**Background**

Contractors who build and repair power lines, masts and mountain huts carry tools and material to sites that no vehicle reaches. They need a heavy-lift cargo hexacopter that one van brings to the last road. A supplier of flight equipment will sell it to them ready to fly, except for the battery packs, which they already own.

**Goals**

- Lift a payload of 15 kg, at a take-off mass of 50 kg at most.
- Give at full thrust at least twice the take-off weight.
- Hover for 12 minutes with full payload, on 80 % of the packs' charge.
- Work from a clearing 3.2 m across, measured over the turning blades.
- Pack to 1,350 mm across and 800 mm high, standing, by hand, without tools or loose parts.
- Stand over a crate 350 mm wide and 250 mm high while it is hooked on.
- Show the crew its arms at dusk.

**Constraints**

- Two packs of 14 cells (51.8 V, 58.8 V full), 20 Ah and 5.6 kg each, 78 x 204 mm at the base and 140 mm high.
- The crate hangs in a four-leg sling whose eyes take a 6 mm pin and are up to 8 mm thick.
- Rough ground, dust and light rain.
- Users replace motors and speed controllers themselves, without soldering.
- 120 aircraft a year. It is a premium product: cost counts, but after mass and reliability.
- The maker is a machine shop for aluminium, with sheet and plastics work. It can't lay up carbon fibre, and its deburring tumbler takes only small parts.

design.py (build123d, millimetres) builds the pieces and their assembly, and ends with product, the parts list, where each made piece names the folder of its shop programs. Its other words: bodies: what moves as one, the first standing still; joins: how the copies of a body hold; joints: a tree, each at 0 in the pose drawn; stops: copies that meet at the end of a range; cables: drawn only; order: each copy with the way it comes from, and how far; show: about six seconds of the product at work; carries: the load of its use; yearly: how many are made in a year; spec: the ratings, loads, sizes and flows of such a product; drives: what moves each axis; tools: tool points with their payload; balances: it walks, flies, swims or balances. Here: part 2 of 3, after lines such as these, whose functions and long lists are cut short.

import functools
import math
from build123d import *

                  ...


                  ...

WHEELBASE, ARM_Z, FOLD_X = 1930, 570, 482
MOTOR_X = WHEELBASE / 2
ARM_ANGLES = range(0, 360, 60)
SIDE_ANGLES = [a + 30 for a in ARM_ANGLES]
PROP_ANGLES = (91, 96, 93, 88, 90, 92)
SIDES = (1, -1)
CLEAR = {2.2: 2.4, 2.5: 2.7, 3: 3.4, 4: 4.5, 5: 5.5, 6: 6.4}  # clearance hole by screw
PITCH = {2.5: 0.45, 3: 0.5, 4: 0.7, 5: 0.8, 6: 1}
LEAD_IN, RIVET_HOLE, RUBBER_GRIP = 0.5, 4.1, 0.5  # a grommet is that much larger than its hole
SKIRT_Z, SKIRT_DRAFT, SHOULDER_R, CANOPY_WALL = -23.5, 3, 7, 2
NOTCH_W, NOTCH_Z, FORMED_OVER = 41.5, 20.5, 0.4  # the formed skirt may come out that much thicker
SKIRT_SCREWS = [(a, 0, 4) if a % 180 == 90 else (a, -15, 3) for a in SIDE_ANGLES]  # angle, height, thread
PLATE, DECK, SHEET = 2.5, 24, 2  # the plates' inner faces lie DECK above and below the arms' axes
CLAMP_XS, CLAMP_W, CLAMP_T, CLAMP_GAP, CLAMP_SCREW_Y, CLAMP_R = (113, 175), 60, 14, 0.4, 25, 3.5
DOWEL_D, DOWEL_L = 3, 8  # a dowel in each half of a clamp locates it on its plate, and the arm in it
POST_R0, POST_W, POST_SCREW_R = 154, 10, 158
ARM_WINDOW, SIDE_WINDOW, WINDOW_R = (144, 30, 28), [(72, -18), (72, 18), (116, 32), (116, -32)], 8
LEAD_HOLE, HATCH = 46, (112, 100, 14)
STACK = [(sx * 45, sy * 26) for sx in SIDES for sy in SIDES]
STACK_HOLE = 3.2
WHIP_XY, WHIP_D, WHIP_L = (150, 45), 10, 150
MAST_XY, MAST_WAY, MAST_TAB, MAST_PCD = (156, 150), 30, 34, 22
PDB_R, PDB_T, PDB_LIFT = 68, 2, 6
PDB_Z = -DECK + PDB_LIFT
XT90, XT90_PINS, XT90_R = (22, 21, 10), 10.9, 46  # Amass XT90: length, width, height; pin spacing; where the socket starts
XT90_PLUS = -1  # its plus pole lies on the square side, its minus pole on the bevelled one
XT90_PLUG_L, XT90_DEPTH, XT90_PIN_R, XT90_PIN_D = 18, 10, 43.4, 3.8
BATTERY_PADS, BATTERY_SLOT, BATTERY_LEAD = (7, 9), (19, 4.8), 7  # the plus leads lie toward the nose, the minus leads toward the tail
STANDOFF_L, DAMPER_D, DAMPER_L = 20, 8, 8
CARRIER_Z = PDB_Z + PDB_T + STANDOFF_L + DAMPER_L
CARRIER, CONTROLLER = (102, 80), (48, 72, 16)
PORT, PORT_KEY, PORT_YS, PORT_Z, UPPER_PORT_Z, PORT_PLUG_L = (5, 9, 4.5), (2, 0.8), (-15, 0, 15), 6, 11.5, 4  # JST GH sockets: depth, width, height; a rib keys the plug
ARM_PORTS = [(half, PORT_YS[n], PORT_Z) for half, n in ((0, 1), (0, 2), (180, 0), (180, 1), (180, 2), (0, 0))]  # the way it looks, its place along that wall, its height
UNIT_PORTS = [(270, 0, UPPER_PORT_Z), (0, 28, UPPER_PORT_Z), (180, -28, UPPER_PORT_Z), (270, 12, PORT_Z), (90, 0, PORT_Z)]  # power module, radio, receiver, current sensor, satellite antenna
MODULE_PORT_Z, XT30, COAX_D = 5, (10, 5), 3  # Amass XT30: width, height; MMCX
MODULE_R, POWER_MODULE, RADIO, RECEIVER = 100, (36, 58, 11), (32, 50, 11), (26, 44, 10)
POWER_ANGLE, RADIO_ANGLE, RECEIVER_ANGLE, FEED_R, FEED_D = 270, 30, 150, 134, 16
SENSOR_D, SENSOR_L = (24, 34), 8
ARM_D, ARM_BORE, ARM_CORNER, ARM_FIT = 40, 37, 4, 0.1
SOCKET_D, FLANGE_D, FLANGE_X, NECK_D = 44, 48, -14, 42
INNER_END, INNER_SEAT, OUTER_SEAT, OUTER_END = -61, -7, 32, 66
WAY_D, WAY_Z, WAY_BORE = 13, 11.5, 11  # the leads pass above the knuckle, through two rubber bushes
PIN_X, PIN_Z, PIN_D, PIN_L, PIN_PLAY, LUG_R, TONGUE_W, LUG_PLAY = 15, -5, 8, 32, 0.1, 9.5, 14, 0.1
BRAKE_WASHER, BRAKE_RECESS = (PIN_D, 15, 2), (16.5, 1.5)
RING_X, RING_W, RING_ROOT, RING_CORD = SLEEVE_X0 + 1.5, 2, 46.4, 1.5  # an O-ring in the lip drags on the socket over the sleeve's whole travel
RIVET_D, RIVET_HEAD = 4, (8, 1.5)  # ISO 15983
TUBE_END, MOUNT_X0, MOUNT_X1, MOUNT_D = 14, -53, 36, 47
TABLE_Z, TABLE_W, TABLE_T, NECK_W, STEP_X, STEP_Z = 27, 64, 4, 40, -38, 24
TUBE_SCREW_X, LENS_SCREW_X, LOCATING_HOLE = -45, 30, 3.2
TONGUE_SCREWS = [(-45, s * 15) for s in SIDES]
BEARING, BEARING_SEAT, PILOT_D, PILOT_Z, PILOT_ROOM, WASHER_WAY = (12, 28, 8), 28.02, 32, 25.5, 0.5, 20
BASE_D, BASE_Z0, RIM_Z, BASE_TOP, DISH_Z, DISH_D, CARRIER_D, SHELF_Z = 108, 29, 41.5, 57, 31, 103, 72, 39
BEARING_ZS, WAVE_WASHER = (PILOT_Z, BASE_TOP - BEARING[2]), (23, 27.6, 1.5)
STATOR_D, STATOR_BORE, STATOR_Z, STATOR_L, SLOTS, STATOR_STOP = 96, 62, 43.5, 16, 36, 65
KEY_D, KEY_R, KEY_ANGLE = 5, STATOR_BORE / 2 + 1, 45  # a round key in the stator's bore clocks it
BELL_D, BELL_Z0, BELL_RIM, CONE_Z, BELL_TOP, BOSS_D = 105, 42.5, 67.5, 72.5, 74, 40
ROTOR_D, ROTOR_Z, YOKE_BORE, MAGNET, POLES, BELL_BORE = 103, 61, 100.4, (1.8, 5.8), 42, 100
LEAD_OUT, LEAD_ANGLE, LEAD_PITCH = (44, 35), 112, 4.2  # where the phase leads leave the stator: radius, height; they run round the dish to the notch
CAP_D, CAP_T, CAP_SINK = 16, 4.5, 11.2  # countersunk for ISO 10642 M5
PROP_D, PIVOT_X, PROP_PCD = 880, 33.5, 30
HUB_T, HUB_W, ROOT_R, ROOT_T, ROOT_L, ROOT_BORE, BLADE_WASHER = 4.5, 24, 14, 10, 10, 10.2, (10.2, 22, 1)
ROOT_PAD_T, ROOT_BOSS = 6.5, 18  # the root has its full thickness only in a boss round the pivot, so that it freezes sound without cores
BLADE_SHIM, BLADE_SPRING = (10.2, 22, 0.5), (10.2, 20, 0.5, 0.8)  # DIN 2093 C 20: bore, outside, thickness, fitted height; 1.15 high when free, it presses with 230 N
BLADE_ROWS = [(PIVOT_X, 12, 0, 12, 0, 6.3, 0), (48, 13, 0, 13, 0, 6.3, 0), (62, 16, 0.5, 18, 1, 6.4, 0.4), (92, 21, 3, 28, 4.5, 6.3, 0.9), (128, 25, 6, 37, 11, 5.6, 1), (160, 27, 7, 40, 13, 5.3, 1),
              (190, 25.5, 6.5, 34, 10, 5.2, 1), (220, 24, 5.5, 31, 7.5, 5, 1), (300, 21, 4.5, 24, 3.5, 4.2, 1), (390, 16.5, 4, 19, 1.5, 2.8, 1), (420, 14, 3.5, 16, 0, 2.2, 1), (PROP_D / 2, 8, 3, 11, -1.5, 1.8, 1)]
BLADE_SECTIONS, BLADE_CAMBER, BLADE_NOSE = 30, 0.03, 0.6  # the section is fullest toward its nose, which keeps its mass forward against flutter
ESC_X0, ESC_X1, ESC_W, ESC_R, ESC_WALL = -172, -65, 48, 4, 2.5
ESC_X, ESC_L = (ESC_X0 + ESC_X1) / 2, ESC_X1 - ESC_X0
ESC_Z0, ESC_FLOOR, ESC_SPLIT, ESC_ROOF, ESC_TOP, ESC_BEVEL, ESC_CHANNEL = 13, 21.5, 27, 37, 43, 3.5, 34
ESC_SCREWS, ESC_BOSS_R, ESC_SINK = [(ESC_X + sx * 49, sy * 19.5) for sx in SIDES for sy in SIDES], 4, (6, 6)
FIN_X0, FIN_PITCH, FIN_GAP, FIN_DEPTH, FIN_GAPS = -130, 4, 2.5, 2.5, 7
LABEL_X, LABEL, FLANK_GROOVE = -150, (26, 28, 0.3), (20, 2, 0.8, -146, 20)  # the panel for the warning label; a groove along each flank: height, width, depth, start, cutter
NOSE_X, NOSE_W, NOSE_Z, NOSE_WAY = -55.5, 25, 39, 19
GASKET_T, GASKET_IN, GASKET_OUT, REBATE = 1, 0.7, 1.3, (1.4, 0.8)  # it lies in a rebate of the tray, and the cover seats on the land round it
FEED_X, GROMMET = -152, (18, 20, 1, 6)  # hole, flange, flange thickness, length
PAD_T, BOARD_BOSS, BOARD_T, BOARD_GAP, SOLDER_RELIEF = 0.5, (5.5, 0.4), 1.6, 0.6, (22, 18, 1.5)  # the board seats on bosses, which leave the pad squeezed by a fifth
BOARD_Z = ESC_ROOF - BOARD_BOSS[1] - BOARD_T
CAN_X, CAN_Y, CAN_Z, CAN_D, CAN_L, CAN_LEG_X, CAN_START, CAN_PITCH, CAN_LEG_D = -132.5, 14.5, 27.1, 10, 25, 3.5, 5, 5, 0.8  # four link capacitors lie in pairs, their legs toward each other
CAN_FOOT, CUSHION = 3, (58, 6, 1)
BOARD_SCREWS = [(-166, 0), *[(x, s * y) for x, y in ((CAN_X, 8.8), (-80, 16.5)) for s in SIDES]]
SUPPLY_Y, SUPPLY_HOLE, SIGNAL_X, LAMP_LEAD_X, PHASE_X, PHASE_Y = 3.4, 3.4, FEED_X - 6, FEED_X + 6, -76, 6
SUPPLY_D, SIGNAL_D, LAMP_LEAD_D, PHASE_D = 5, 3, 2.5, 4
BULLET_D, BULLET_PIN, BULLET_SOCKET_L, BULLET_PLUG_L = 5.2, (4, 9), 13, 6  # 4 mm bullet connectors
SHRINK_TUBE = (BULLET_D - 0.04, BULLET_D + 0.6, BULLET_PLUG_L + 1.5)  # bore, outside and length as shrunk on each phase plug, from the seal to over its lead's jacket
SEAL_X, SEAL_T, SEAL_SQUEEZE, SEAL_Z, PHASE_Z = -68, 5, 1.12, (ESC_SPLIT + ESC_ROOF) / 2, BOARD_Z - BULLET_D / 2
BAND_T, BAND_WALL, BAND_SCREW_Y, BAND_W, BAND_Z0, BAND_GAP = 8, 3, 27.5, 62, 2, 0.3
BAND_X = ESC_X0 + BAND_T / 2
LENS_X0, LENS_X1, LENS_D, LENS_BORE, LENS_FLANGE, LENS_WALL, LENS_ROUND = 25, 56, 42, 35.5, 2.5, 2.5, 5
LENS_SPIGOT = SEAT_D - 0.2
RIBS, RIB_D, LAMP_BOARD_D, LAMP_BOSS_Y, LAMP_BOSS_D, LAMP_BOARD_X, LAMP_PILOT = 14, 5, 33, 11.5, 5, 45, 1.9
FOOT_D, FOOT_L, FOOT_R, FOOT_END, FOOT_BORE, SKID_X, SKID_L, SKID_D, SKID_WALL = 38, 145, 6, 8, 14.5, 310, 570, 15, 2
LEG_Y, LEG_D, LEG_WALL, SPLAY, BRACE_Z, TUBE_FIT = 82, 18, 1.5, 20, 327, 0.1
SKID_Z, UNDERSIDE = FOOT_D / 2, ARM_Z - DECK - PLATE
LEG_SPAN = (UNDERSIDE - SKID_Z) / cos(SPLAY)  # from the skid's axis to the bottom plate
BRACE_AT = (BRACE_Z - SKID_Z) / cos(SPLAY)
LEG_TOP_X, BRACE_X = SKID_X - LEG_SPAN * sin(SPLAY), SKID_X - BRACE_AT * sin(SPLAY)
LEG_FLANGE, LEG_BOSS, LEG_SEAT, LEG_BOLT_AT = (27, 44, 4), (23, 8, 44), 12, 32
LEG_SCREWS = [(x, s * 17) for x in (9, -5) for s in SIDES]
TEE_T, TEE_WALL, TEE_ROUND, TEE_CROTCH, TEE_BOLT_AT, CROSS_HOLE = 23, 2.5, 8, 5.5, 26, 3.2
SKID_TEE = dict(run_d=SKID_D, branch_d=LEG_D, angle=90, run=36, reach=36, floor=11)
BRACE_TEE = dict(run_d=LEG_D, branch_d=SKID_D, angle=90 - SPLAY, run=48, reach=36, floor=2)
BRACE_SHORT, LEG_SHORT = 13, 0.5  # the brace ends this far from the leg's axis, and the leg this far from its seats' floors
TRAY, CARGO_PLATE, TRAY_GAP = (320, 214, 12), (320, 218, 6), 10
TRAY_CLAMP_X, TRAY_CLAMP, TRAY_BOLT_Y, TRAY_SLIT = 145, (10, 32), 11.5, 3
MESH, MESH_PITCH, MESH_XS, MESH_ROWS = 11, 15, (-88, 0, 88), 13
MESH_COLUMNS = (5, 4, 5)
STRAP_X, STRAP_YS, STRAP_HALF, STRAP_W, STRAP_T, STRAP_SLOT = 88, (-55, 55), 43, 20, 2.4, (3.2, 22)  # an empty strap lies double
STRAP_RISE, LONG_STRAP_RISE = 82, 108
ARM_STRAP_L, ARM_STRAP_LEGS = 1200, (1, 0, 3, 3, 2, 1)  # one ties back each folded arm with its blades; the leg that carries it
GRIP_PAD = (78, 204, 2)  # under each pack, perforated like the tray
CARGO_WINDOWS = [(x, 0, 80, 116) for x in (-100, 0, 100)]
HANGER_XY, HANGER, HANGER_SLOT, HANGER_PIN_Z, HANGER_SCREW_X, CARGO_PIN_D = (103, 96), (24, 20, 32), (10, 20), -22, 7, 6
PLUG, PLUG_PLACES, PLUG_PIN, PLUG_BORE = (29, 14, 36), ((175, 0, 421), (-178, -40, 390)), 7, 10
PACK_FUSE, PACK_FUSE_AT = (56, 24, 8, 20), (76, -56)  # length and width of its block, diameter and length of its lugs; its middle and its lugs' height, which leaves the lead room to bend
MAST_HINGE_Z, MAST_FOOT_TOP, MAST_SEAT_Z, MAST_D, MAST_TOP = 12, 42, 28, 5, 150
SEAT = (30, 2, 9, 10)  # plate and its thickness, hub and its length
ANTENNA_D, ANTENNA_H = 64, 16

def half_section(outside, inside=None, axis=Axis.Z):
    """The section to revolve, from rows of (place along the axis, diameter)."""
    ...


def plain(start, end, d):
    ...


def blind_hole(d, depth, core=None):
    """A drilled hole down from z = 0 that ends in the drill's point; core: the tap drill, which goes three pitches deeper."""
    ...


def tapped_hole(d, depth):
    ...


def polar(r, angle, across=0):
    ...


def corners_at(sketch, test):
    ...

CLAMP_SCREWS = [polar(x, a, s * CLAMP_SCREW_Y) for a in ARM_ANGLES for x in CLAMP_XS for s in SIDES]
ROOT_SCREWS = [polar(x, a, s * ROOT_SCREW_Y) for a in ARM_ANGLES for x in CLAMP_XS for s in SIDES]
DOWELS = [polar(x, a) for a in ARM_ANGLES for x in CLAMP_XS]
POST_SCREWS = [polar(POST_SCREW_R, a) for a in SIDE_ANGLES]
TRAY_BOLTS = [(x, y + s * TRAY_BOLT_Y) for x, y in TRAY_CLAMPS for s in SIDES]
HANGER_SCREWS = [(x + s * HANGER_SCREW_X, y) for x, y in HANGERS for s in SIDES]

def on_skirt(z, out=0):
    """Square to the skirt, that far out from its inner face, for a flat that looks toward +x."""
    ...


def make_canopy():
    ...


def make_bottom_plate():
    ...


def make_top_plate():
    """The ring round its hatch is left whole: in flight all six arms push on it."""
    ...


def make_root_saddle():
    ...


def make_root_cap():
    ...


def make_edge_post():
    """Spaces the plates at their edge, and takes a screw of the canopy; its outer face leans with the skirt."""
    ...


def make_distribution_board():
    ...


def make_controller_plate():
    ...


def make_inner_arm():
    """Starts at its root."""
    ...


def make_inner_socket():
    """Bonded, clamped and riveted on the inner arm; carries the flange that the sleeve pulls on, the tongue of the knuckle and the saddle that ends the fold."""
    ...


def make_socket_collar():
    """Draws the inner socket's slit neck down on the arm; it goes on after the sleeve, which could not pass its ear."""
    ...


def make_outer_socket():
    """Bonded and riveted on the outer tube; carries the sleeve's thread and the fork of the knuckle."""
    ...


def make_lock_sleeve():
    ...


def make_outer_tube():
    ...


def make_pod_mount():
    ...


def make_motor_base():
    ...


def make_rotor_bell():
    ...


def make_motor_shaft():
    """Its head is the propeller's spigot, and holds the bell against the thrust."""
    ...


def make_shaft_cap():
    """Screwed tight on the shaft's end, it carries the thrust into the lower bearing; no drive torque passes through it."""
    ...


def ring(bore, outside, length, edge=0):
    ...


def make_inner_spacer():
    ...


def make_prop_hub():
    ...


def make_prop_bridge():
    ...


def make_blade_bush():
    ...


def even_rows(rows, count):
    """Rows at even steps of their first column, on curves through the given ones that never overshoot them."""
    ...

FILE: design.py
def blade_skin(row, side, hand):
    """The upper (1) or lower (-1) line of one section, from leading to trailing edge; hand 1 turns counter-clockwise."""
    radius, lead, rise, trail, drop, thick, foil = row
    points, steps = [], 12
    for k in range(steps + 1):
        u = (1 - cos(180 * k / steps)) / 2
        half = thick / 2 * sin(180 * k / steps) * (1 + foil * BLADE_NOSE * (1 - 2 * u)) / (1 + 0.14 * foil)
        camber = 4 * BLADE_CAMBER * foil * (lead + trail) * u * (1 - u)
        points.append(Vector(radius - PIVOT_X, hand * (lead - u * (lead + trail)), rise - u * (rise + drop) + camber + side * half))
    ways = [Vector(0, 0, side * way * thick / 2 * math.pi / steps) for way in (1 + 0.4 * foil, BLADE_NOSE * foil - 1)]
    return Edge.make_spline(points, ways, parameters=list(range(steps + 1)), scale=False)


def blade_root():
    """The pad round the pivot and its boss, drafted from their middle plane."""
    with BuildPart() as root:
        with BuildSketch():
            with Locations((ROOT_L / 2, 0)):
                SlotCenterToCenter(ROOT_L, 2 * ROOT_R)
        extrude(amount=ROOT_PAD_T / 2, both=True, taper=1)
        with BuildSketch():
            Circle(ROOT_BOSS / 2)
        extrude(amount=ROOT_T / 2, both=True, taper=2)
    return root.part


def blade(hand):
    """Solid from root to tip."""
    root = blade_root()
    aerofoil = Solid.make_loft([Wire([blade_skin(row, side, hand) for side in SIDES]) for row in even_rows(BLADE_ROWS, BLADE_SECTIONS)])
    with BuildPart() as body:
        add(aerofoil)
        add(root)
        Cylinder(ROOT_BORE / 2, ROOT_T, mode=Mode.SUBTRACT)
    return body.part


def make_ccw_blade():
    return blade(1)


def make_cw_blade():
    return blade(-1)


# ---------------------------------------------------------------- speed controller
def esc_room(inset=0):
    """The room inside tray and cover, with a boss in each corner."""
    with BuildSketch() as room:
        with Locations((ESC_X, 0)):
            Rectangle(ESC_L - 2 * (ESC_WALL + inset), ESC_W - 2 * (ESC_WALL + inset))
        with Locations(*ESC_SCREWS):
            Circle(ESC_BOSS_R + inset, mode=Mode.SUBTRACT)
        fillet(room.vertices(), 3 - inset)
    return room.sketch


def round_room(grown):
    return offset(esc_room(), grown, mode=Mode.PRIVATE)


def make_esc_tray():
    room, rebate, (groove_z, groove_w, groove_depth, groove_x, cutter) = esc_room(), round_room(REBATE[0]), FLANK_GROOVE
    with BuildPart() as tray:
        with BuildSketch(Plane.XY.offset(ESC_Z0)) as outline:
            with Locations((ESC_X, 0)):
                RectangleRounded(ESC_L, ESC_W, ESC_R)
            with Locations((BAND_X, 0)):  # ears for the band
                RectangleRounded(BAND_T, BAND_W, 2)
            fillet(corners_at(outline, lambda x, y: abs(x - ESC_X0 - BAND_T) < 0.1 and abs(y) < ESC_W / 2 + 0.1), 3)
        extrude(amount=ESC_SPLIT - ESC_Z0)
        with BuildSketch(Plane.XY.offset(STEP_Z)):  # the tongue lies in the mount's step
            with Locations((STEP_X - 1, 0)):
                RectangleRounded(32, NECK_W, 3, align=(Align.MAX, Align.CENTER))
            with Locations(*TONGUE_SCREWS):
                Circle(CLEAR[3] / 2, mode=Mode.SUBTRACT)
        extrude(amount=ESC_SPLIT - STEP_Z)
        with Locations((ESC_X, 0, ARM_D / 2)):  # it straddles the tube
            Box(ESC_L, ESC_CHANNEL, ARM_D, align=(Align.CENTER, Align.CENTER, Align.MAX), mode=Mode.SUBTRACT)
        extrude(Plane.XY.offset(ESC_FLOOR) * room, ESC_SPLIT, mode=Mode.SUBTRACT)
        extrude(Plane.XY.offset(ESC_SPLIT) * rebate, -REBATE[1], mode=Mode.SUBTRACT)
        with BuildSketch(Plane.XY.offset(groove_z)):
            with Locations(*[((groove_x + ESC_X1) / 2, s * ((ESC_W + cutter) / 2 - groove_depth)) for s in SIDES]):
                SlotCenterToCenter(ESC_X1 - groove_x, cutter)
        extrude(amount=groove_w / 2, both=True, mode=Mode.SUBTRACT)
        for places, d in ((ESC_SCREWS + [(BAND_X, s * BAND_SCREW_Y) for s in SIDES], 3), ([(FEED_X, 0)], GROMMET[0])):
            with Locations(*[(x, y, ESC_SPLIT) for x, y in places]):
                Hole(d / 2)
    return tray.part


def make_esc_gasket():
    outside, inside = round_room(GASKET_OUT), esc_room(GASKET_IN)
    with BuildPart() as gasket:
        with BuildSketch():
            add(outside)
            add(inside, mode=Mode.SUBTRACT)
        extrude(amount=GASKET_T)
    return gasket.part


def board_bosses(d):
    """Round each of the board's screws; those near a wall run into it."""
    with BuildSketch() as bosses:
        for x, y in BOARD_SCREWS:
            with Locations((x, y)):
                Circle(d / 2)
                if abs(y) > CAN_Y or x < FEED_X:
                    Rectangle(5.5, d, math.copysign(90, y) if y else 180, align=(Align.MIN, Align.CENTER))
    return bosses.sketch


BOARD_TAP = 4.2  # the holes end flat, under the skin


def make_esc_cover():
    """The heat sink: the board is screwed to bosses in its roof."""
    room, bosses = esc_room(), board_bosses(BOARD_BOSS[0])
    with BuildPart() as cover:
        with BuildSketch(Plane.XY.offset(ESC_SPLIT)):
            with Locations((ESC_X, 0)):
                RectangleRounded(ESC_L, ESC_W, ESC_R)
        extrude(amount=ESC_TOP - ESC_SPLIT)
        chamfer(cover.edges().group_by(Axis.Z)[-1], ESC_BEVEL)
        with BuildSketch(Plane.XY.offset(ESC_SPLIT)):  # the nose covers the phase leads
            with Locations((NOSE_X, 0)):
                RectangleRounded(14, NOSE_W, 1, align=(Align.MAX, Align.CENTER))
        extrude(amount=NOSE_Z - ESC_SPLIT)
        with BuildSketch(Plane.XY.offset(ESC_SPLIT)):
            add(room)
            with Locations((ESC_X1, 0)):
                Rectangle(30, NOSE_WAY)
        extrude(amount=ESC_ROOF - ESC_SPLIT, mode=Mode.SUBTRACT)
        extrude(Plane.XY.offset(ESC_ROOF) * bosses, -BOARD_BOSS[1])
        with BuildSketch(Plane.XY.offset(ESC_ROOF)):  # room for the solder joints of the leads
            with Locations((FEED_X, 0)):
                RectangleRounded(*SOLDER_RELIEF[:2], 3)
        extrude(amount=SOLDER_RELIEF[2], mode=Mode.SUBTRACT)
        with BuildSketch(Plane.XY.offset(ESC_TOP)):
            with Locations((FIN_X0 + ESC_L / 2, 0)):
                with GridLocations(0, FIN_PITCH, 1, FIN_GAPS):
                    SlotOverall(ESC_L, FIN_GAP)
        extrude(amount=-FIN_DEPTH, mode=Mode.SUBTRACT)
        with BuildSketch(Plane.XY.offset(ESC_TOP)):
            with Locations((LABEL_X, 0)):
                RectangleRounded(*LABEL[:2], 3)
        extrude(amount=-LABEL[2], mode=Mode.SUBTRACT)
        with Locations(*[(x, y, ESC_TOP) for x, y in ESC_SCREWS]):
            CounterBoreHole(CLEAR[3] / 2, ESC_SINK[0] / 2, ESC_SINK[1])
        with Locations(*[Plane((x, y, BOARD_Z + BOARD_T), z_dir=(0, 0, -1)) for x, y in BOARD_SCREWS]):
            CounterBoreHole((2.5 - PITCH[2.5]) / 2, 2.5 / 2, BOARD_TAP, BOARD_TAP + 3 * PITCH[2.5])
    return cover.part


def board_outline():
    room = esc_room(BOARD_GAP)
    with BuildSketch() as outline:
        add(room)
        with Locations(*BOARD_SCREWS):
            Circle(CLEAR[2.5] / 2, mode=Mode.SUBTRACT)
    return outline.sketch


def make_esc_board():
    """It is fitted with its parts downward."""
    with BuildPart() as board:
        extrude(board_outline(), BOARD_T)
        with Locations(*[(FEED_X, s * SUPPLY_Y) for s in SIDES]):
            Hole(SUPPLY_HOLE / 2)
    return board.part


def make_thermal_pad():
    outline, bosses = esc_room(BOARD_GAP), board_bosses(BOARD_BOSS[0] + 2)
    with BuildPart() as pad:
        with BuildSketch():
            add(outline)
            add(bosses, mode=Mode.SUBTRACT)
            with Locations((FEED_X, 0)):
                RectangleRounded(SOLDER_RELIEF[0] - 2, SOLDER_RELIEF[1] - 2, 3, mode=Mode.SUBTRACT)
        extrude(amount=PAD_T)
    return pad.part


def make_lead_seal():
    """Squeezed into the cover's nose, it seals round the three phase sockets and holds them as the motor is plugged in."""
    with BuildPart() as seal:
        with BuildSketch():
            Rectangle(NOSE_WAY * SEAL_SQUEEZE, (ESC_ROOF - ESC_SPLIT) * SEAL_SQUEEZE)
            with Locations((0, PHASE_Z - SEAL_Z)):
                with GridLocations(PHASE_Y, 0, 3, 1):
                    Circle(BULLET_D / 2 - 0.2, mode=Mode.SUBTRACT)
        extrude(amount=SEAL_T)
    return seal.part


def make_esc_band():
    top = ESC_Z0 - BAND_GAP
    with BuildPart() as band:
        with BuildSketch(Plane.YZ) as outline:
            Circle(ARM_D / 2 + BAND_WALL)
            with Locations((0, BAND_Z0)):
                Rectangle(BAND_W, ARM_D, align=(Align.CENTER, Align.MIN))
            fillet(corners_at(outline, lambda y, z: abs(z - BAND_Z0) < 0.1), 1.5)
            with Locations((0, ARM_D)):
                SlotCenterToCenter(2 * ARM_D, ARM_D, 90, mode=Mode.SUBTRACT)
            with Locations((0, top)):
                Rectangle(BAND_W, ARM_D, align=(Align.CENTER, Align.MIN), mode=Mode.SUBTRACT)
        extrude(amount=BAND_T / 2, both=True)
        with Locations(*[(0, s * BAND_SCREW_Y, top) for s in SIDES]):
            Hole(CLEAR[3] / 2)
    return band.part


# ---------------------------------------------------------------- lamp
def lens_moulding():
    """The lens along z, from the face that bears on the mount."""
    back, front, boss_end = LENS_X0 - MOUNT_X1, LENS_X1 - MOUNT_X1, LAMP_BOARD_X - MOUNT_X1
    roof, rib_top = front - LENS_WALL, front - LENS_ROUND
    outside = [(back, LENS_SPIGOT - 0.3), (0, LENS_SPIGOT), (0, MOUNT_D + 0.6), (LENS_FLANGE, MOUNT_D + 0.5), (LENS_FLANGE, LENS_D), (front, LENS_D - 0.6)]
    inside = [(back, LENS_BORE), (roof, LENS_BORE - 0.8)]
    with BuildPart() as lens:
        revolve(half_section(outside), Axis.Z)
        fillet(lens.edges().filter_by(GeomType.CIRCLE).sort_by(Axis.Z)[-1], LENS_ROUND - 1)
        with BuildPart(mode=Mode.PRIVATE) as rib:
            revolve(half_section([(1, RIB_D), (rib_top + 1, RIB_D - 0.5)]), Axis.Z)
            fillet(rib.edges().filter_by(GeomType.CIRCLE).sort_by(Axis.Z)[-1], 1.5)
        with PolarLocations(LENS_D / 2, RIBS):
            add(rib.part)
        revolve(half_section(inside), Axis.Z, mode=Mode.SUBTRACT)
        fillet([e for e in lens.edges() if abs(e.center().Z - roof) < 0.01 and e.geom_type == GeomType.CIRCLE], LENS_ROUND - 1 - LENS_WALL)
        with Locations(*[(0, s * LAMP_BOSS_Y, boss_end) for s in SIDES]):
            Cone(LAMP_BOSS_D / 2, LAMP_BOSS_D / 2 + 0.15, roof - boss_end, align=(Align.CENTER, Align.CENTER, Align.MIN))
            Cone(LAMP_PILOT / 2, LAMP_PILOT / 2 - 0.07, 7, align=(Align.CENTER, Align.CENTER, Align.MIN), mode=Mode.SUBTRACT)
    return lens.part


def make_lamp_lens():
    moulding = lens_moulding()
    with BuildPart() as lens:
        add(moulding)
        with Locations((0, 0, LENS_SCREW_X - MOUNT_X1)):
            Cylinder(LOCATING_HOLE / 2, MOUNT_D, rotation=(90, 0, 0), mode=Mode.SUBTRACT)
    return lens.part


def make_lamp_board():
    with BuildPart() as board:
        with BuildSketch():
            Circle(LAMP_BOARD_D / 2)
            with Locations(*[(0, s * LAMP_BOSS_Y) for s in SIDES]):
                Circle(CLEAR[2.2] / 2, mode=Mode.SUBTRACT)
        extrude(amount=BOARD_T)
    return board.part


# ---------------------------------------------------------------- landing gear
SOCKET_FACE = Plane((0, 0, 0), x_dir=(cos(SPLAY), 0, -sin(SPLAY)), z_dir=(sin(SPLAY), 0, cos(SPLAY)))


def make_leg_socket():
    """Along the leg, from where its axis meets the bottom plate."""
    with BuildPart() as socket:
        with BuildSketch(Plane.XY.offset(-LEG_SEAT)):
            RectangleRounded(*LEG_FLANGE)
        extrude(amount=2 * LEG_SEAT)
        split(bisect_by=SOCKET_FACE, keep=Keep.BOTTOM)
        with BuildSketch(Plane.XY.offset(-LEG_BOSS[2])):
            RectangleRounded(LEG_BOSS[0], LEG_BOSS[0], LEG_BOSS[1])
        extrude(amount=LEG_BOSS[2] - LEG_SEAT)
        revolve(half_section([(-LEG_BOSS[2], LEG_D + TUBE_FIT + 2 * LEAD_IN), *plain(LEAD_IN - LEG_BOSS[2], -LEG_SEAT, LEG_D + TUBE_FIT)]), Axis.Z, mode=Mode.SUBTRACT)
        with Locations(SOCKET_FACE):
            with Locations(*LEG_SCREWS):
                Hole(4 / 2)
        with Locations((0, 0, -LEG_BOLT_AT)):
            Cylinder(CROSS_HOLE / 2, LEG_FLANGE[1], rotation=(90, 0, 0), mode=Mode.SUBTRACT)
    return socket.part


def cross_drilled(d, wall, start, end, holes):
    """A tube along z, with cross holes at (place, direction)."""
    with BuildPart() as tube:
        revolve(half_section(plain(start, end, d), plain(start, end, d - 2 * wall)), Axis.Z)
        with Locations(*[Plane((0, 0, at), z_dir=way) for at, way in holes]):
            Cylinder(CROSS_HOLE / 2, 2 * d, mode=Mode.SUBTRACT)
    return tube.part


LEG = (LEG_D, LEG_WALL, SKID_TEE["floor"] + LEG_SHORT, LEG_SPAN - LEG_SEAT - LEG_SHORT, [(TEE_BOLT_AT, (1, 0, 0)), (BRACE_AT, (0, 1, 0)), (LEG_SPAN - LEG_BOLT_AT, (0, 1, 0))])
SKID = (SKID_D, SKID_WALL, -SKID_L / 2, SKID_L / 2, [(s * LEG_Y, (1, 0, 0)) for s in SIDES])
BRACE = (SKID_D, LEG_WALL, BRACE_SHORT - BRACE_X, BRACE_X - BRACE_SHORT, [(s * (BRACE_X - TEE_BOLT_AT), (0, 1, 0)) for s in SIDES])


def make_leg():
    return cross_drilled(*LEG)


def make_skid():
    return cross_drilled(*SKID)


def make_brace():
    return cross_drilled(*BRACE)


def tee_outline(run_d, branch_d, angle, run, reach, longer=0, **_):
    with BuildSketch() as outline:
        Rectangle(run + 2 * longer, run_d + 2 * TEE_WALL)
        Rectangle(reach + longer, branch_d + 2 * TEE_WALL, angle, align=(Align.MIN, Align.CENTER))
        fillet(corners_at(outline, lambda x, y: abs(y - run_d / 2 - TEE_WALL) < 0.01 and abs(x) < run / 2), TEE_CROTCH)
    return outline.sketch


def tee(run_d, branch_d, angle, run, reach, floor):
    """One tube runs through it along x, and another ends in its branch."""
    outline, branch = tee_outline(run_d, branch_d, angle, run, reach), blind_hole(branch_d + TUBE_FIT, reach - floor)
    way = Vector(*polar(1, angle))
    with BuildPart() as body:
        extrude(outline, TEE_T / 2, both=True)
        rims = [e for e in body.edges() if abs(abs(e.center().Z) - TEE_T / 2) < 0.01]
        fillet([e for e in rims if abs(e.center().X) < run / 2 - 0.01 and e.center().dot(way) < reach - 0.01], TEE_ROUND)
        Cylinder((run_d + TUBE_FIT) / 2, run, rotation=(0, 90, 0), mode=Mode.SUBTRACT)
        with Locations(Plane(way * reach, z_dir=way)):
            add(branch, mode=Mode.SUBTRACT)
        with Locations((0, 0), polar(TEE_BOLT_AT, angle)):
            Cylinder(CROSS_HOLE / 2, TEE_T, mode=Mode.SUBTRACT)
    return body.part


def make_skid_tee():
    return tee(**SKID_TEE)


def make_brace_tee():
    return tee(**BRACE_TEE)


def make_foot():
    """A foam sleeve, closed at its outer end, z = 0."""
    with BuildPart() as foot:
        Cylinder(FOOT_D / 2, FOOT_L, align=(Align.CENTER, Align.CENTER, Align.MIN))
        fillet(foot.edges().filter_by(GeomType.CIRCLE), FOOT_R)
        revolve(half_section(plain(FOOT_END, FOOT_L, FOOT_BORE)), Axis.Z, mode=Mode.SUBTRACT)
    return foot.part


# ---------------------------------------------------------------- tray
STRAPS = [(s * STRAP_X, y) for s in SIDES for y in STRAP_YS]
LONG_STRAPS = [(s * STRAP_X, 0) for s in SIDES]


def make_tray():
    with BuildPart() as tray:
        with BuildSketch():
            RectangleRounded(*TRAY)
            for x, columns in zip(MESH_XS, MESH_COLUMNS):
                with Locations((x, 0)):
                    with GridLocations(MESH_PITCH, MESH_PITCH, columns, MESH_ROWS):
                        Rectangle(MESH, MESH, mode=Mode.SUBTRACT)
            with Locations(*[(x + s * STRAP_HALF, y) for x, y in STRAPS + LONG_STRAPS for s in SIDES]):
                SlotOverall(*STRAP_SLOT[::-1], 90, mode=Mode.SUBTRACT)
            with Locations(*TRAY_BOLTS):
                Circle(CLEAR[3] / 2, mode=Mode.SUBTRACT)
        extrude(amount=SHEET)
    return tray.part


def make_grip_pad():
    with BuildPart() as pad:
        with BuildSketch():
            RectangleRounded(*GRIP_PAD[:2], 3)
            with GridLocations(MESH_PITCH, MESH_PITCH, MESH_COLUMNS[0], MESH_ROWS):
                Rectangle(MESH, MESH, mode=Mode.SUBTRACT)
        extrude(amount=GRIP_PAD[2])
    return pad.part


def make_cargo_plate():
    with BuildPart() as plate:
        with BuildSketch():
            RectangleRounded(*CARGO_PLATE)
            for x, y, w, h in CARGO_WINDOWS:
                with Locations((x, y)):
                    RectangleRounded(w, h, WINDOW_R, mode=Mode.SUBTRACT)
            with Locations(*TRAY_BOLTS, *HANGER_SCREWS):
                Circle(CLEAR[3] / 2, mode=Mode.SUBTRACT)
        extrude(amount=SHEET)
    return plate.part


def make_tray_clamp():
    """A slit collar on the brace; its two bolts also hold tray and cargo plate."""
    with BuildPart() as clamp:
        with BuildSketch(Plane.YZ):
            Rectangle(TRAY_CLAMP[1], 2 * TRAY_GAP)
            Circle((SKID_D + TUBE_FIT) / 2, mode=Mode.SUBTRACT)
            Rectangle(TRAY_CLAMP[1], TRAY_SLIT, align=(Align.MIN, Align.CENTER), mode=Mode.SUBTRACT)
        extrude(amount=TRAY_CLAMP[0] / 2, both=True)
        with Locations(*[(0, s * TRAY_BOLT_Y) for s in SIDES]):
            Hole(CLEAR[3] / 2)
    return clamp.part


HANGER_TAP = 7


def make_cargo_hanger():
    """A clevis: the load's sling hangs on the pin across its slot."""
    screw_hole = tapped_hole(3, HANGER_TAP)
    with BuildPart() as hanger:
        with BuildSketch(Plane.YZ):
            Rectangle(HANGER[1], -HANGER_PIN_Z, align=(Align.CENTER, Align.MAX))
            with Locations((0, HANGER_PIN_Z)):
                Circle(HANGER[1] / 2)
                Circle(CARGO_PIN_D / 2 + 0.05, mode=Mode.SUBTRACT)
        extrude(amount=HANGER[0] / 2, both=True)
        with Locations((0, 0, -HANGER[2])):
            Box(HANGER_SLOT[0], HANGER[1], HANGER_SLOT[1], align=(Align.CENTER, Align.CENTER, Align.MIN), mode=Mode.SUBTRACT)
        with Locations(*[(s * HANGER_SCREW_X, 0) for s in SIDES]):
            add(screw_hole, mode=Mode.SUBTRACT)
    return hanger.part


# ---------------------------------------------------------------- mast
def make_mast():
    with BuildPart() as mast:
        Cylinder(MAST_D / 2, MAST_TOP - SEAT[1] - MAST_SEAT_Z, align=(Align.CENTER, Align.CENTER, Align.MIN))
    return mast.part


SEAT_OUTSIDE = [(-SEAT[1] - SEAT[3], SEAT[2] - 1), (LEAD_IN - SEAT[1] - SEAT[3], SEAT[2]), (-SEAT[1], SEAT[2]), *plain(-SEAT[1], 0, SEAT[0])]


def make_antenna_seat():
    with BuildPart() as seat:
        revolve(half_section(SEAT_OUTSIDE, plain(SEAT_OUTSIDE[0][0], 0, MAST_D + 0.1)), Axis.Z)
    return seat.part


# ---------------------------------------------------------------- bought parts
BOTTOM = (Align.CENTER, Align.CENTER, Align.MIN)
CAP_HEADS = {3: (5.5, 2.5), 4: (7, 3)}  # ISO 4762: head, key
BUTTON_HEADS = {2.5: (4.7, 1.4, 1.5), 3: (5.7, 1.65, 2), 4: (7.6, 2.2, 2.5), 5: (9.5, 2.75, 3), 6: (10.5, 3.3, 4)}  # ISO 7380: head, height, key


@functools.cache
def make_screw(standard, d, length):
    if standard == "ISO4762":
        (head, key), high = CAP_HEADS[d], d
        crown = [(0, d), (0, head), (0.9 * high, head), (high, 0.9 * head)]
    elif standard == "ISO10642":
        high, key = 0, 0.6 * d
        crown = [((d - CAP_SINK) / 2, d), (0, CAP_SINK)]
    else:
        head, high, key = BUTTON_HEADS[d]
        crown = [(0, d), (0, head), (0.15 * high, head), (0.4 * high, 0.9 * head), (0.75 * high, 0.7 * head), (high, 0.45 * head)]
    with BuildPart() as screw:
        revolve(half_section([(-length, 0.76 * d), (0.12 * d - length, d), *crown]), Axis.Z)
        with BuildSketch(Plane.XY.offset(high)):
            RegularPolygon(key / 2, 6, major_radius=False)
        extrude(amount=-0.55 * (high or 0.7 * d), mode=Mode.SUBTRACT)
    return screw.part


def make_tapping_screw():
    with BuildPart() as screw:
        revolve(half_section([(-6.5, 0.4), (-4.7, 2.2), (0, 2.2), (0, 4.2), (1.1, 4.2), (1.8, 2.8)]), Axis.Z)
    return screw.part


@functools.cache
def make_nut(d, flats, high, collar=0):
    with BuildPart() as nut:
        with BuildSketch():
            RegularPolygon(flats / 2, 6, major_radius=False)
        extrude(amount=high)
        if collar:
            Cylinder(0.47 * flats, high + collar, align=BOTTOM)
        Hole(d / 2, 2 * (high + collar))
    return nut.part


def make_rivet():
    """A blind rivet as set, through a socket and its tube."""
    (head, high), bulb = RIVET_HEAD, 1.4 * RIVET_D
    grip = SOCKET_D / 2 - math.sqrt(ARM_BORE ** 2 - bulb ** 2) / 2
    outside = [(-grip - 3, RIVET_D), *plain(-grip - 1.5, -grip, bulb), *plain(-grip, 0, RIVET_D), *plain(0, high / 3, head), (high, head / 2)]
    with BuildPart() as rivet:
        revolve(half_section(outside, [*plain(-grip - 3, 0, 0), *plain(0, high, 2.2)]), Axis.Z)
    return rivet.part


def make_dowel(d, length):
    with BuildPart() as pin:
        Cylinder(d / 2, length, align=BOTTOM)
        chamfer(pin.edges().filter_by(GeomType.CIRCLE), d / 10)
    return pin.part


def make_disc_spring():
    bore, outside, thick, high = BLADE_SPRING
    with BuildPart() as spring:
        revolve(half_section([(0, outside), (thick, outside)], [(high - thick, bore), (high, bore)]), Axis.Z)
    return spring.part


def make_o_ring():
    with BuildPart() as o_ring:
        Torus((SOCKET_D + RING_CORD) / 2, RING_CORD / 2)
    return o_ring.part


def make_grommet(bore, hole, flange, flange_t, length):
    with BuildPart() as grommet:
        revolve(half_section([(-length, hole - 2 * LEAD_IN), *plain(1 - length, 0, hole + RUBBER_GRIP), *plain(0, flange_t, flange)], plain(-length, flange_t, bore)), Axis.Z)
    return grommet.part


def make_feed_grommet():
    """A slit rubber gland with a hole for each lead."""
    hole, flange, flange_t, length = GROMMET
    with BuildPart() as gland:
        revolve(half_section([(-length, hole - 2 * LEAD_IN), *plain(1 - length, 0, hole + RUBBER_GRIP), *plain(0, flange_t, flange)]), Axis.Z)
        for places, d in (([(0, s * SUPPLY_Y) for s in SIDES], SUPPLY_D), ([(SIGNAL_X - FEED_X, 0)], SIGNAL_D), ([(LAMP_LEAD_X - FEED_X, 0)], LAMP_LEAD_D)):
            with Locations(*places):
                Hole(d / 2)
    return gland.part

def make_bullet_socket():
    """Its mouth is at z = 0."""
    with BuildPart() as socket:
        Cylinder(BULLET_D / 2, BULLET_SOCKET_L, align=(Align.CENTER, Align.CENTER, Align.MAX))
        CounterSinkHole(BULLET_PIN[0] / 2, BULLET_PIN[0] / 2 + 0.3, BULLET_PIN[1] + 0.5, 90)
    return socket.part


def make_bullet_plug():
    d, length = BULLET_PIN
    with BuildPart() as plug:
        revolve(half_section([(-length, d - 1.6), *plain(0.8 - length, 0, d + 0.03), *plain(0, BULLET_PLUG_L, BULLET_D)]), Axis.Z)
    return plug.part


def make_link_capacitor():
    """It lies along x, and its legs are bent up to the board and along their pads."""
    with BuildPart() as can:
        revolve(half_section([(CAN_START, CAN_D - 1), *plain(CAN_START + 0.5, CAN_START + CAN_L - 0.5, CAN_D), (CAN_START + CAN_L, CAN_D - 1)], axis=Axis.X), Axis.X)
        with BuildSketch(*[Plane.XZ.offset(s * CAN_PITCH / 2) for s in SIDES]):
            with Locations((CAN_LEG_X - CAN_LEG_D, BOARD_Z - CAN_Z)):
                Rectangle(CAN_FOOT, CAN_LEG_D, align=(Align.MIN, Align.MAX))
            with Locations((CAN_LEG_X - CAN_LEG_D, -CAN_LEG_D / 2)):
                Rectangle(CAN_START - CAN_LEG_X + 2 * CAN_LEG_D, CAN_LEG_D, align=(Align.MIN, Align.MIN))
                Rectangle(CAN_LEG_D, BOARD_Z - CAN_Z + CAN_LEG_D / 2, align=(Align.MIN, Align.MIN))
        extrude(amount=CAN_LEG_D / 2, both=True)
    return can.part


def make_cushion():
    with BuildPart() as cushion:
        Box(*CUSHION, align=BOTTOM)
    return cushion.part


def make_lead_gland():
    """A rubber plug in the bottom plate that grips the four battery leads."""
    with BuildPart() as gland:
        revolve(half_section([*plain(-PLATE, 0, LEAD_HOLE + 2 * RUBBER_GRIP), *plain(0, 3, LEAD_HOLE + 6)]), Axis.Z)
        with GridLocations(2 * BATTERY_PADS[0], 2 * BATTERY_PADS[1], 2, 2):
            Hole(BATTERY_LEAD / 2, 2 * PLATE)
    return gland.part


def make_stator():
    """Laminated core of 36 teeth, a coil on each, and the block where the three phases leave."""
    yoke, shoe = STATOR_BORE / 2 + 3.5, STATOR_D / 2 - 1.5
    with BuildPart() as stator:
        with BuildSketch(Plane.XY.offset(STATOR_Z)):
            Circle(STATOR_D / 2)
            Circle(STATOR_BORE / 2, mode=Mode.SUBTRACT)
            with PolarLocations(0, SLOTS, 180 / SLOTS):
                Polygon((yoke, -0.3), (STATOR_D / 2 + 1, -0.8), (STATOR_D / 2 + 1, 0.8), (yoke, 0.3), align=None, mode=Mode.SUBTRACT)
        extrude(amount=STATOR_L)
        with Locations((0, 0, STATOR_Z + STATOR_L / 2)):
            with PolarLocations((yoke + shoe) / 2 + 0.5, SLOTS):
                Box(shoe - yoke - 1, 5.2, STATOR_L + 6)
        with Locations((*polar(KEY_R, KEY_ANGLE), STATOR_Z)):
            Cylinder(KEY_D / 2 - 0.1, STATOR_L, align=BOTTOM)
        with Locations(Rot(0, 0, LEAD_ANGLE) * Pos(LEAD_OUT[0], 0, STATOR_Z - 2)):
            Box(3 * LEAD_PITCH + 1, 6, STATOR_Z - 2 - DISH_Z - 0.5, align=(Align.CENTER, Align.MAX, Align.MAX))
    return stator.part


def make_magnet_ring():
    with BuildPart() as rotor:
        revolve(half_section(plain(BELL_Z0 + 0.5, ROTOR_Z, ROTOR_D - 0.06), plain(BELL_Z0 + 0.5, ROTOR_Z, YOKE_BORE)), Axis.Z)
        with BuildSketch(Plane.XY.offset(STATOR_Z)):
            with PolarLocations((YOKE_BORE - MAGNET[0]) / 2 + 0.1, POLES):
                Rectangle(MAGNET[0] + 0.2, MAGNET[1])
        extrude(amount=STATOR_L)
    return rotor.part


def make_standoff():
    with BuildPart() as standoff:
        with BuildSketch():
            RegularPolygon(5.5 / 2, 6, major_radius=False)
            Circle(3 / 2, mode=Mode.SUBTRACT)
        extrude(amount=STANDOFF_L)
    return standoff.part


def make_damper():
    with BuildPart() as damper:
        revolve(half_section([*plain(-6, 0, 3), (0, DAMPER_D), (1.5, DAMPER_D), (DAMPER_L / 2, DAMPER_D - 1.5), (DAMPER_L - 1.5, DAMPER_D), (DAMPER_L, DAMPER_D)]), Axis.Z)
        with Locations((0, 0, DAMPER_L)):
            Hole(3 / 2, 5)
    return damper.part


def port_face(grow=0):
    with BuildSketch(Plane.YZ) as face:
        Rectangle(PORT[1] + grow, PORT[2])
        Rectangle(PORT_KEY[0], PORT[2] / 2 + PORT_KEY[1], align=(Align.CENTER, Align.MIN))
    return face.sketch


def xt30_face(grow=0):
    with BuildSketch(Plane.YZ) as face:
        Rectangle(XT30[0] + grow, XT30[1] + grow)
        chamfer(face.vertices().group_by(Axis.X)[-1], 1.5)
    return face.sketch


def coax_face(grow=0):
    with BuildSketch(Plane.YZ) as face:
        Circle((COAX_D + grow) / 2)
    return face.sketch


def port_place(size, angle, along, z):
    """In a wall of a case of that size; x points out of it."""
    return Rot(0, 0, angle) * Pos(size[angle % 180 > 0] / 2, along, z)


def make_case(size, ports):
    """ports: the face of each socket, and its place."""
    with BuildPart() as case:
        with BuildSketch():
            RectangleRounded(*size[:2], 3)
        extrude(amount=size[2])
        chamfer(case.edges().group_by(Axis.Z)[-1], 1)
        for face, place in ports:
            extrude(place * face, -PORT[0], mode=Mode.SUBTRACT)
    return case.part


def make_module(size, outer_face):
    return make_case(size, [(port_face(), port_place(size, 180, 0, MODULE_PORT_Z)), (outer_face, port_place(size, 0, 0, MODULE_PORT_Z))])


def make_flight_controller():
    return make_case(CONTROLLER, [(port_face(), port_place(CONTROLLER, *port)) for port in ARM_PORTS + UNIT_PORTS])


def make_small_plug(nose, grip):
    with BuildPart() as plug:
        extrude(nose, -PORT[0])
        chamfer(plug.edges().group_by(Axis.X)[0], 0.3)
        extrude(grip, PORT_PLUG_L)
    return plug.part


def xt90_face(inset=0):
    """Two bevelled corners key the plug."""
    with BuildSketch(Plane.YZ) as face:
        Rectangle(XT90[1] - 2 * inset, XT90[2] - 2 * inset)
        chamfer(face.vertices().group_by(Axis.X)[-1], 2.5 - inset / 2)
    return face.sketch


def make_arm_socket():
    """Its mouth is at x = 0."""
    with BuildPart() as socket:
        extrude(xt90_face(), -XT90[0])
        extrude(xt90_face(1), -XT90_DEPTH, mode=Mode.SUBTRACT)
    return socket.part


def make_arm_plug():
    with BuildPart() as plug:
        extrude(xt90_face(), XT90_PLUG_L)
        extrude(xt90_face(0.98), -XT90_DEPTH)
    return plug.part


def make_battery_plug():
    with BuildPart() as plug:
        Box(*PLUG)
        chamfer(plug.edges().filter_by(Axis.Z).group_by(Axis.X)[-1], 2.5)
        chamfer(plug.edges().group_by(Axis.Z)[-1], 1.5)
        with Locations(*[(s * PLUG_PIN, 0, -PLUG[2] / 2) for s in SIDES]):
            Cylinder(PLUG_BORE / 2, 20, mode=Mode.SUBTRACT)
    return plug.part


def make_pack_fuse():
    """In an insulating block that reaches up to the bottom plate, with a lug bolted to each end, along x."""
    length, width, lug, reach = PACK_FUSE
    foot = -DECK - PLATE - PACK_FUSE_AT[1]
    with BuildPart() as fuse:
        with Locations((0, 0, foot)):
            Box(length, width, foot + width / 2, align=(Align.CENTER, Align.CENTER, Align.MAX))
        Cylinder(lug / 2, length + 2 * reach, rotation=(0, 90, 0))
    return fuse.part


def make_current_sensor():
    """A Hall ring round the two plus leads, with its amplifier at one side."""
    with BuildPart() as sensor:
        with BuildSketch():
            SlotOverall(SENSOR_D[1], 16)
            SlotOverall(SENSOR_D[0], 9, mode=Mode.SUBTRACT)
            with Locations((0, -7)):
                Rectangle(20, 20, align=(Align.CENTER, Align.MAX))
        extrude(amount=-SENSOR_L)
    return sensor.part


def make_whip():
    with BuildPart() as whip:
        revolve(half_section([(-WHIP_L, 4), (2 - WHIP_L, WHIP_D - 2), (-40, WHIP_D), (-26, WHIP_D), (-24, WHIP_D - 2), (-22, WHIP_D), (0, WHIP_D), *plain(0, 8, 6)]), Axis.Z)
    return whip.part


def make_mast_base():
    with BuildPart() as base:
        with BuildSketch():
            Circle(MAST_TAB / 2 - 2)
            with PolarLocations(MAST_PCD / 2, 4, 45):
                Circle(CLEAR[3] / 2, mode=Mode.SUBTRACT)
        extrude(amount=PLATE)
        with BuildSketch(Plane.XZ):
            Rectangle(11, MAST_HINGE_Z, align=(Align.CENTER, Align.MIN))
            with Locations((0, MAST_HINGE_Z)):
                Circle(5.5)
        extrude(amount=5, both=True)
        with Locations((0, 0, MAST_HINGE_Z - 4)):
            Box(12, 4, 12, align=BOTTOM, mode=Mode.SUBTRACT)
        with Locations((0, 0, MAST_HINGE_Z)):
            Cylinder(1.5, 14, rotation=(90, 0, 0))
    return base.part


def make_mast_foot():
    collar = MAST_HINGE_Z + 6.5
    with BuildPart() as foot:
        revolve(half_section([*plain(collar, collar + 11, 14), (collar + 13, 10), (MAST_FOOT_TOP, 8)]), Axis.Z)
        with BuildSketch(Plane.XZ):
            with Locations((0, MAST_HINGE_Z)):
                Circle(4)
                Rectangle(8, 7, align=(Align.CENTER, Align.MIN))
                Circle(1.55, mode=Mode.SUBTRACT)
        extrude(amount=2, both=True)
        with Locations((0, 0, MAST_FOOT_TOP)):
            Hole(MAST_D / 2 + 0.05, MAST_FOOT_TOP - MAST_SEAT_Z)
    return foot.part


def make_antenna():
    with BuildPart() as antenna:
        revolve(half_section([(0, ANTENNA_D - 10), (3, ANTENNA_D), (9, ANTENNA_D), (12, ANTENNA_D - 10), (12, ANTENNA_D - 16), (ANTENNA_H, ANTENNA_D - 22)]), Axis.Z)
        fillet([e for e in antenna.edges().filter_by(GeomType.CIRCLE) if e.radius > ANTENNA_D / 2 - 0.1], 3)
    return antenna.part


def strap_loop(rise, grow):
    half, under, over = STRAP_HALF + grow, -SHEET - STRAP_T / 2 - grow, 6
    with BuildSketch(Plane.XZ) as loop:
        with BuildLine():
            Polyline((-half, over), (-half, under), (half, under), (half, over))
            ThreePointArc((half, over), (0, rise + grow), (-half, over))
        make_face()
    return loop.sketch


def make_strap(rise):
    """Through two slots of the tray, whose top is z = 0; its loop stands empty. Round a pack of 5.6 kg it needs 490 mm, and the rest overlaps."""
    with BuildPart() as strap:
        extrude(strap_loop(rise, STRAP_T / 2), STRAP_W / 2, both=True)
        extrude(strap_loop(rise, -STRAP_T / 2), STRAP_W / 2, both=True, mode=Mode.SUBTRACT)
    return strap.part


def make_arm_strap():
    """Wound up round its leg, as it is in flight."""
    return ring(LEG_D + TUBE_FIT, math.sqrt(LEG_D ** 2 + 4 / math.pi * ARM_STRAP_L * STRAP_T / 2), STRAP_W)


def make_cargo_pin():
    with BuildPart() as pin:
        revolve(half_section([(-HANGER[0] - 6, CARGO_PIN_D - 1), (-HANGER[0] - 5.5, CARGO_PIN_D), (0, CARGO_PIN_D), *plain(0, 10, 9), (13, 14), (17, 14), *plain(17, 21, 6)]), Axis.Z)
        with Locations(*[(0, s * (CARGO_PIN_D / 2 - 0.5), -HANGER[0] - 1.2) for s in SIDES]):  # the locking balls
            Sphere(1.1)
    return pin.part


# ---------------------------------------------------------------- where things stand
def facing(x, y, z, way):
    return Plane((x, y, z), z_dir=way).location


UP, DOWN, OUT, IN = (0, 0, 1), (0, 0, -1), (1, 0, 0), (-1, 0, 0)
BODY = Pos(0, 0, ARM_Z)
ARMS = [BODY * Rot(0, 0, a) for a in ARM_ANGLES]
FOLDS = [arm * Pos(FOLD_X, 0, 0) for arm in ARMS]
PODS = [arm * Pos(MOTOR_X, 0, 0) for arm in ARMS]
PROPS = [pod * Rot(0, 0, a) for pod, a in zip(PODS, PROP_ANGLES)]
PIVOTS = [prop * Rot(0, 0, a) * Pos(PIVOT_X, 0, 0) for prop in PROPS for a in (0, 180)]
CLOCKWISE = [k % 2 == 0 for k in range(len(ARMS))]  # seen from above
LAMPS = [pod * Pos(MOUNT_X1, 0, 0) * Rot(0, 90, 0) for pod in PODS]
HALVES = [Rot(0, 0, a) for a in (0, 180)]
LEGS = [half * Pos(SKID_X, s * LEG_Y, SKID_Z) * Rot(0, -SPLAY, 0) for half in HALVES for s in SIDES]
SKIDS = [half * Pos(SKID_X, 0, SKID_Z) * Rot(0, -SPLAY, 0) * Rot(90, 0, 0) for half in HALVES]
SKID_TEES = [leg * Plane((0, 0, 0), x_dir=(0, 1, 0), z_dir=OUT).location for leg in LEGS]
BRACE_TEES = [leg * Plane((0, 0, BRACE_AT), x_dir=UP, z_dir=(0, -1, 0)).location for leg in LEGS]
LEG_TOPS = [leg * Pos(0, 0, LEG_SPAN) for leg in LEGS]
GEAR_BOLTS = [*[place * Pos(*polar(at, kind["angle"])) for places, kind in ((SKID_TEES, SKID_TEE), (BRACE_TEES, BRACE_TEE)) for place in places for at in (0, TEE_BOLT_AT)],
              *[top * facing(0, 0, -LEG_BOLT_AT, (0, s, 0)) for top, s in zip(LEG_TOPS, SIDES * 2)]]
MAST = BODY * Pos(*MAST_XY, -DECK) * Rot(0, 0, MAST_WAY)
MODULES = {a: BODY * Rot(0, 0, a) * Pos(MODULE_R, 0, DECK + PLATE) for a in (POWER_ANGLE, RADIO_ANGLE, RECEIVER_ANGLE)}
PORTS = [BODY * Pos(0, 0, CARRIER_Z + SHEET) * port_place(CONTROLLER, *port) for port in ARM_PORTS + UNIT_PORTS]
MODULE_SIZES = {POWER_ANGLE: POWER_MODULE, RADIO_ANGLE: RADIO, RECEIVER_ANGLE: RECEIVER}
INNER_PORTS, OUTER_PORTS = ([MODULES[a] * port_place(size, end, 0, MODULE_PORT_Z) for a, size in MODULE_SIZES.items()] for end in (180, 0))
PHASE_YS = (-PHASE_Y, 0, PHASE_Y)
# Where each pair of bullets meets, z toward the plug: three phases, plus, minus. The board has a plug for plus and a socket for minus, so the leads can't be swapped.
BULLETS = [*[facing(PHASE_X + BULLET_SOCKET_L, y, PHASE_Z, OUT) for y in PHASE_YS],
           facing(FEED_X, XT90_PLUS * SUPPLY_Y, BOARD_Z - BULLET_PLUG_L, UP), facing(FEED_X, -XT90_PLUS * SUPPLY_Y, BOARD_Z - BULLET_SOCKET_L, DOWN)]
PLUGS = [Pos(*at) * half for at, half in zip(PLUG_PLACES, HALVES[::-1])]  # both battery plugs have plus on their square side and minus on the bevelled one, like the arms' plugs
XT90_Z = PDB_Z + PDB_T + XT90[2] / 2
FUSES = [BODY * half * Pos(PACK_FUSE_AT[0], 0, PACK_FUSE_AT[1]) for half in HALVES]
# The arm straps rest above the brace tees; two legs carry a second one
ARM_STRAPS = [LEGS[leg] * Pos(0, 0, BRACE_AT + BRACE_TEE["run"] / 2 + 2 + (STRAP_W + 2 if k % 3 == 0 else 0)) for k, leg in enumerate(ARM_STRAP_LEGS)]
TRAY_TOP, CARGO_TOP = BRACE_Z + TRAY_GAP + SHEET, BRACE_Z - TRAY_GAP
SKIRT_PLACES = {d: [BODY * Rot(0, 0, a) * on_skirt(z, CANOPY_WALL + FORMED_OVER) for a, z, thread in SKIRT_SCREWS if thread == d] for d in (3, 4)}

SCREWS = {  # standard, thread, length; all that go into tapped metal are locked: those of canopy and lamp lenses by a dry nylon patch, the others with medium threadlocker
    "Saddle screw": ("ISO7380", 4, 10), "Clamp screw": ("ISO7380", 4, 35), "Root screw": ("ISO7380", 4, 12), "Post screw": ("ISO7380", 3, 8), "Skirt screw": ("ISO7380", 3, 6), "Nose screw": ("ISO7380", 4, 8),
    "Stack screw": ("ISO7380", 3, 20), "Damper screw": ("ISO7380", 3, 6), "Locating screw": ("ISO7380", 3, 5), "Ear screw": ("ISO4762", 3, 12), "Jaw screw": ("ISO4762", 4, 16), "Motor screw": ("ISO4762", 4, 10),
    "Shaft screw": ("ISO10642", 5, 12), "Hub screw": ("ISO4762", 4, 12), "Blade screw": ("ISO7380", 6, 16), "Tongue screw": ("ISO7380", 3, 8), "Band screw": ("ISO4762", 3, 20), "Cover screw": ("ISO4762", 3, 20),
    "Board screw": ("ISO7380", 2.5, 5), "Socket screw": ("ISO7380", 4, 10), "Gear bolt": ("ISO7380", 3, 30), "Tray bolt": ("ISO7380", 3, 30), "Hanger screw": ("ISO7380", 3, 8), "Mast screw": ("ISO7380", 3, 10)}

if __name__ == "__main__":
    screw = {name: make_screw(*size) for name, size in SCREWS.items()}
    nut_m3, thin_nut, rivet = make_nut(3, 5.5, 2.4, 1.6), make_nut(6, 10, 3.2), make_rivet()
    saddle, cap, post, standoff, damper = make_root_saddle(), make_root_cap(), make_edge_post(), make_standoff(), make_damper()
    spacer, arm_socket, arm_plug, battery_plug, whip = ring(STACK_HOLE, 6, PDB_LIFT), make_arm_socket(), make_arm_plug(), make_battery_plug(), make_whip()
    inner_arm, inner_socket, outer_socket, sleeve, tube, pin, o_ring = make_inner_arm(), make_inner_socket(), make_outer_socket(), make_lock_sleeve(), make_outer_tube(), make_dowel(PIN_D, PIN_L), make_o_ring()
    collar, brake_washer, dowel, grip_pad = make_socket_collar(), ring(*BRAKE_WASHER), make_dowel(DOWEL_D, DOWEL_L), make_grip_pad()
    signal_plug, power_plug, coax_plug = (make_small_plug(face(0.04), face(1)) for face in (port_face, xt30_face, coax_face))
    root_grommet, feed_grommet = make_grommet(ARM_BORE - 5, ARM_BORE, ARM_D - 1, 1.5, 5), make_feed_grommet()
    fold_grommet, deck_grommet = ring(WAY_BORE, WAY_D + RUBBER_GRIP, -INNER_SEAT, 0.5), make_grommet(FEED_D - 4, FEED_D, FEED_D + 4, 1.5, 2 * PLATE)
    mount, base, bell, shaft, stator, magnets = make_pod_mount(), make_motor_base(), make_rotor_bell(), make_motor_shaft(), make_stator(), make_magnet_ring()
    inner_ring, outer_ring = ring(BEARING[0], 17.1, BEARING[2]), ring(17.2, BEARING[1], BEARING[2])
    inner_spacer, wave_washer, shaft_cap = make_inner_spacer(), ring(*WAVE_WASHER), make_shaft_cap()
    blade_washer, blade_shim, blade_spring = ring(*BLADE_WASHER), ring(*BLADE_SHIM), make_disc_spring()
    hub, bridge, bush, cw_blade, ccw_blade = make_prop_hub(), make_prop_bridge(), make_blade_bush(), make_cw_blade(), make_ccw_blade()
    esc_tray, esc_cover, esc_board, pad, band, lead_seal = make_esc_tray(), make_esc_cover(), make_esc_board(), make_thermal_pad(), make_esc_band(), make_lead_seal()
    gasket, can, cushion, bullet_socket, bullet_plug = make_esc_gasket(), make_link_capacitor(), make_cushion(), make_bullet_socket(), make_bullet_plug()
    shrink_tube = ring(*SHRINK_TUBE)
    lens, lamp_board, lamp_screw = make_lamp_lens(), make_lamp_board(), make_tapping_screw()
    leg_socket, leg, skid, brace, skid_tee, brace_tee, foot = make_leg_socket(), make_leg(), make_skid(), make_brace(), make_skid_tee(), make_brace_tee(), make_foot()
    tray_clamp, hanger, cargo_pin, strap, long_strap = make_tray_clamp(), make_cargo_hanger(), make_cargo_pin(), make_strap(STRAP_RISE), make_strap(LONG_STRAP_RISE)
    pack_fuse, arm_strap = make_pack_fuse(), make_arm_strap()
    top, under = DECK + PLATE, -DECK - PLATE
    assembly = Compound(children=[
        BODY * Pos(0, 0, under) * make_bottom_plate(),  # Bottom plate-1
        BODY * Pos(0, 0, DECK) * make_top_plate(),  # Top plate-1
        BODY * make_canopy(),  # Canopy-1
        *[arm * Pos(x, 0, 0) * saddle for arm in ARMS for x in CLAMP_XS],  # Root saddle
        *[arm * Pos(x, 0, 0) * Rot(180, 0, 0) * cap for arm in ARMS for x in CLAMP_XS],  # Root cap
        *[BODY * facing(*at, under, DOWN) * screw["Saddle screw"] for at in CLAMP_SCREWS],  # Saddle screw
        *[BODY * Pos(*at, top) * screw["Clamp screw"] for at in CLAMP_SCREWS],  # Clamp screw
        *[BODY * facing(*at, z, way) * screw["Root screw"] for z, way in ((under, DOWN), (top, UP)) for at in ROOT_SCREWS],  # Root screw
        *[BODY * Pos(*at, z) * dowel for z in (under, top - DOWEL_L) for at in DOWELS],  # Root dowel
        *[BODY * Rot(0, 0, a) * Pos(POST_SCREW_R, 0, 0) * post for a in SIDE_ANGLES],  # Edge post
        *[BODY * facing(*at, z, way) * screw["Post screw"] for z, way in ((under, DOWN), (top, UP)) for at in POST_SCREWS],  # Post screw
        *[place * screw["Skirt screw"] for place in SKIRT_PLACES[3]],  # Skirt screw
        *[place * screw["Nose screw"] for place in SKIRT_PLACES[4]],  # Nose screw
        BODY * Pos(0, 0, PDB_Z) * make_distribution_board(),  # Distribution board-1
        BODY * Pos(0, 0, -DECK) * make_lead_gland(),  # Lead gland-1
        *[BODY * Pos(*at, -DECK) * spacer for at in STACK],  # Board spacer
        *[BODY * facing(*at, under, DOWN) * screw["Stack screw"] for at in STACK],  # Stack screw
        *[BODY * Pos(*at, PDB_Z + PDB_T) * standoff for at in STACK],  # Standoff
        *[BODY * Pos(*at, CARRIER_Z - DAMPER_L) * damper for at in STACK],  # Damper
        *[BODY * Pos(*at, CARRIER_Z + SHEET) * screw["Damper screw"] for at in STACK],  # Damper screw
        BODY * Pos(0, 0, CARRIER_Z) * make_controller_plate(),  # Controller plate-1
        BODY * Pos(0, 0, CARRIER_Z + SHEET) * make_flight_controller(),  # Flight controller-1
        *[port * signal_plug for port in PORTS + INNER_PORTS],  # Signal plug
        OUTER_PORTS[0] * power_plug,  # Power plug-1
        *[port * coax_plug for port in OUTER_PORTS[1:]],  # Coax plug
        *[arm * Pos(XT90_R + XT90[0], 0, XT90_Z) * arm_socket for arm in ARMS],  # Arm socket
        *[arm * Pos(XT90_R + XT90[0], 0, XT90_Z) * arm_plug for arm in ARMS],  # Arm plug
        MODULES[POWER_ANGLE] * make_module(POWER_MODULE, xt30_face()),  # Power module-1
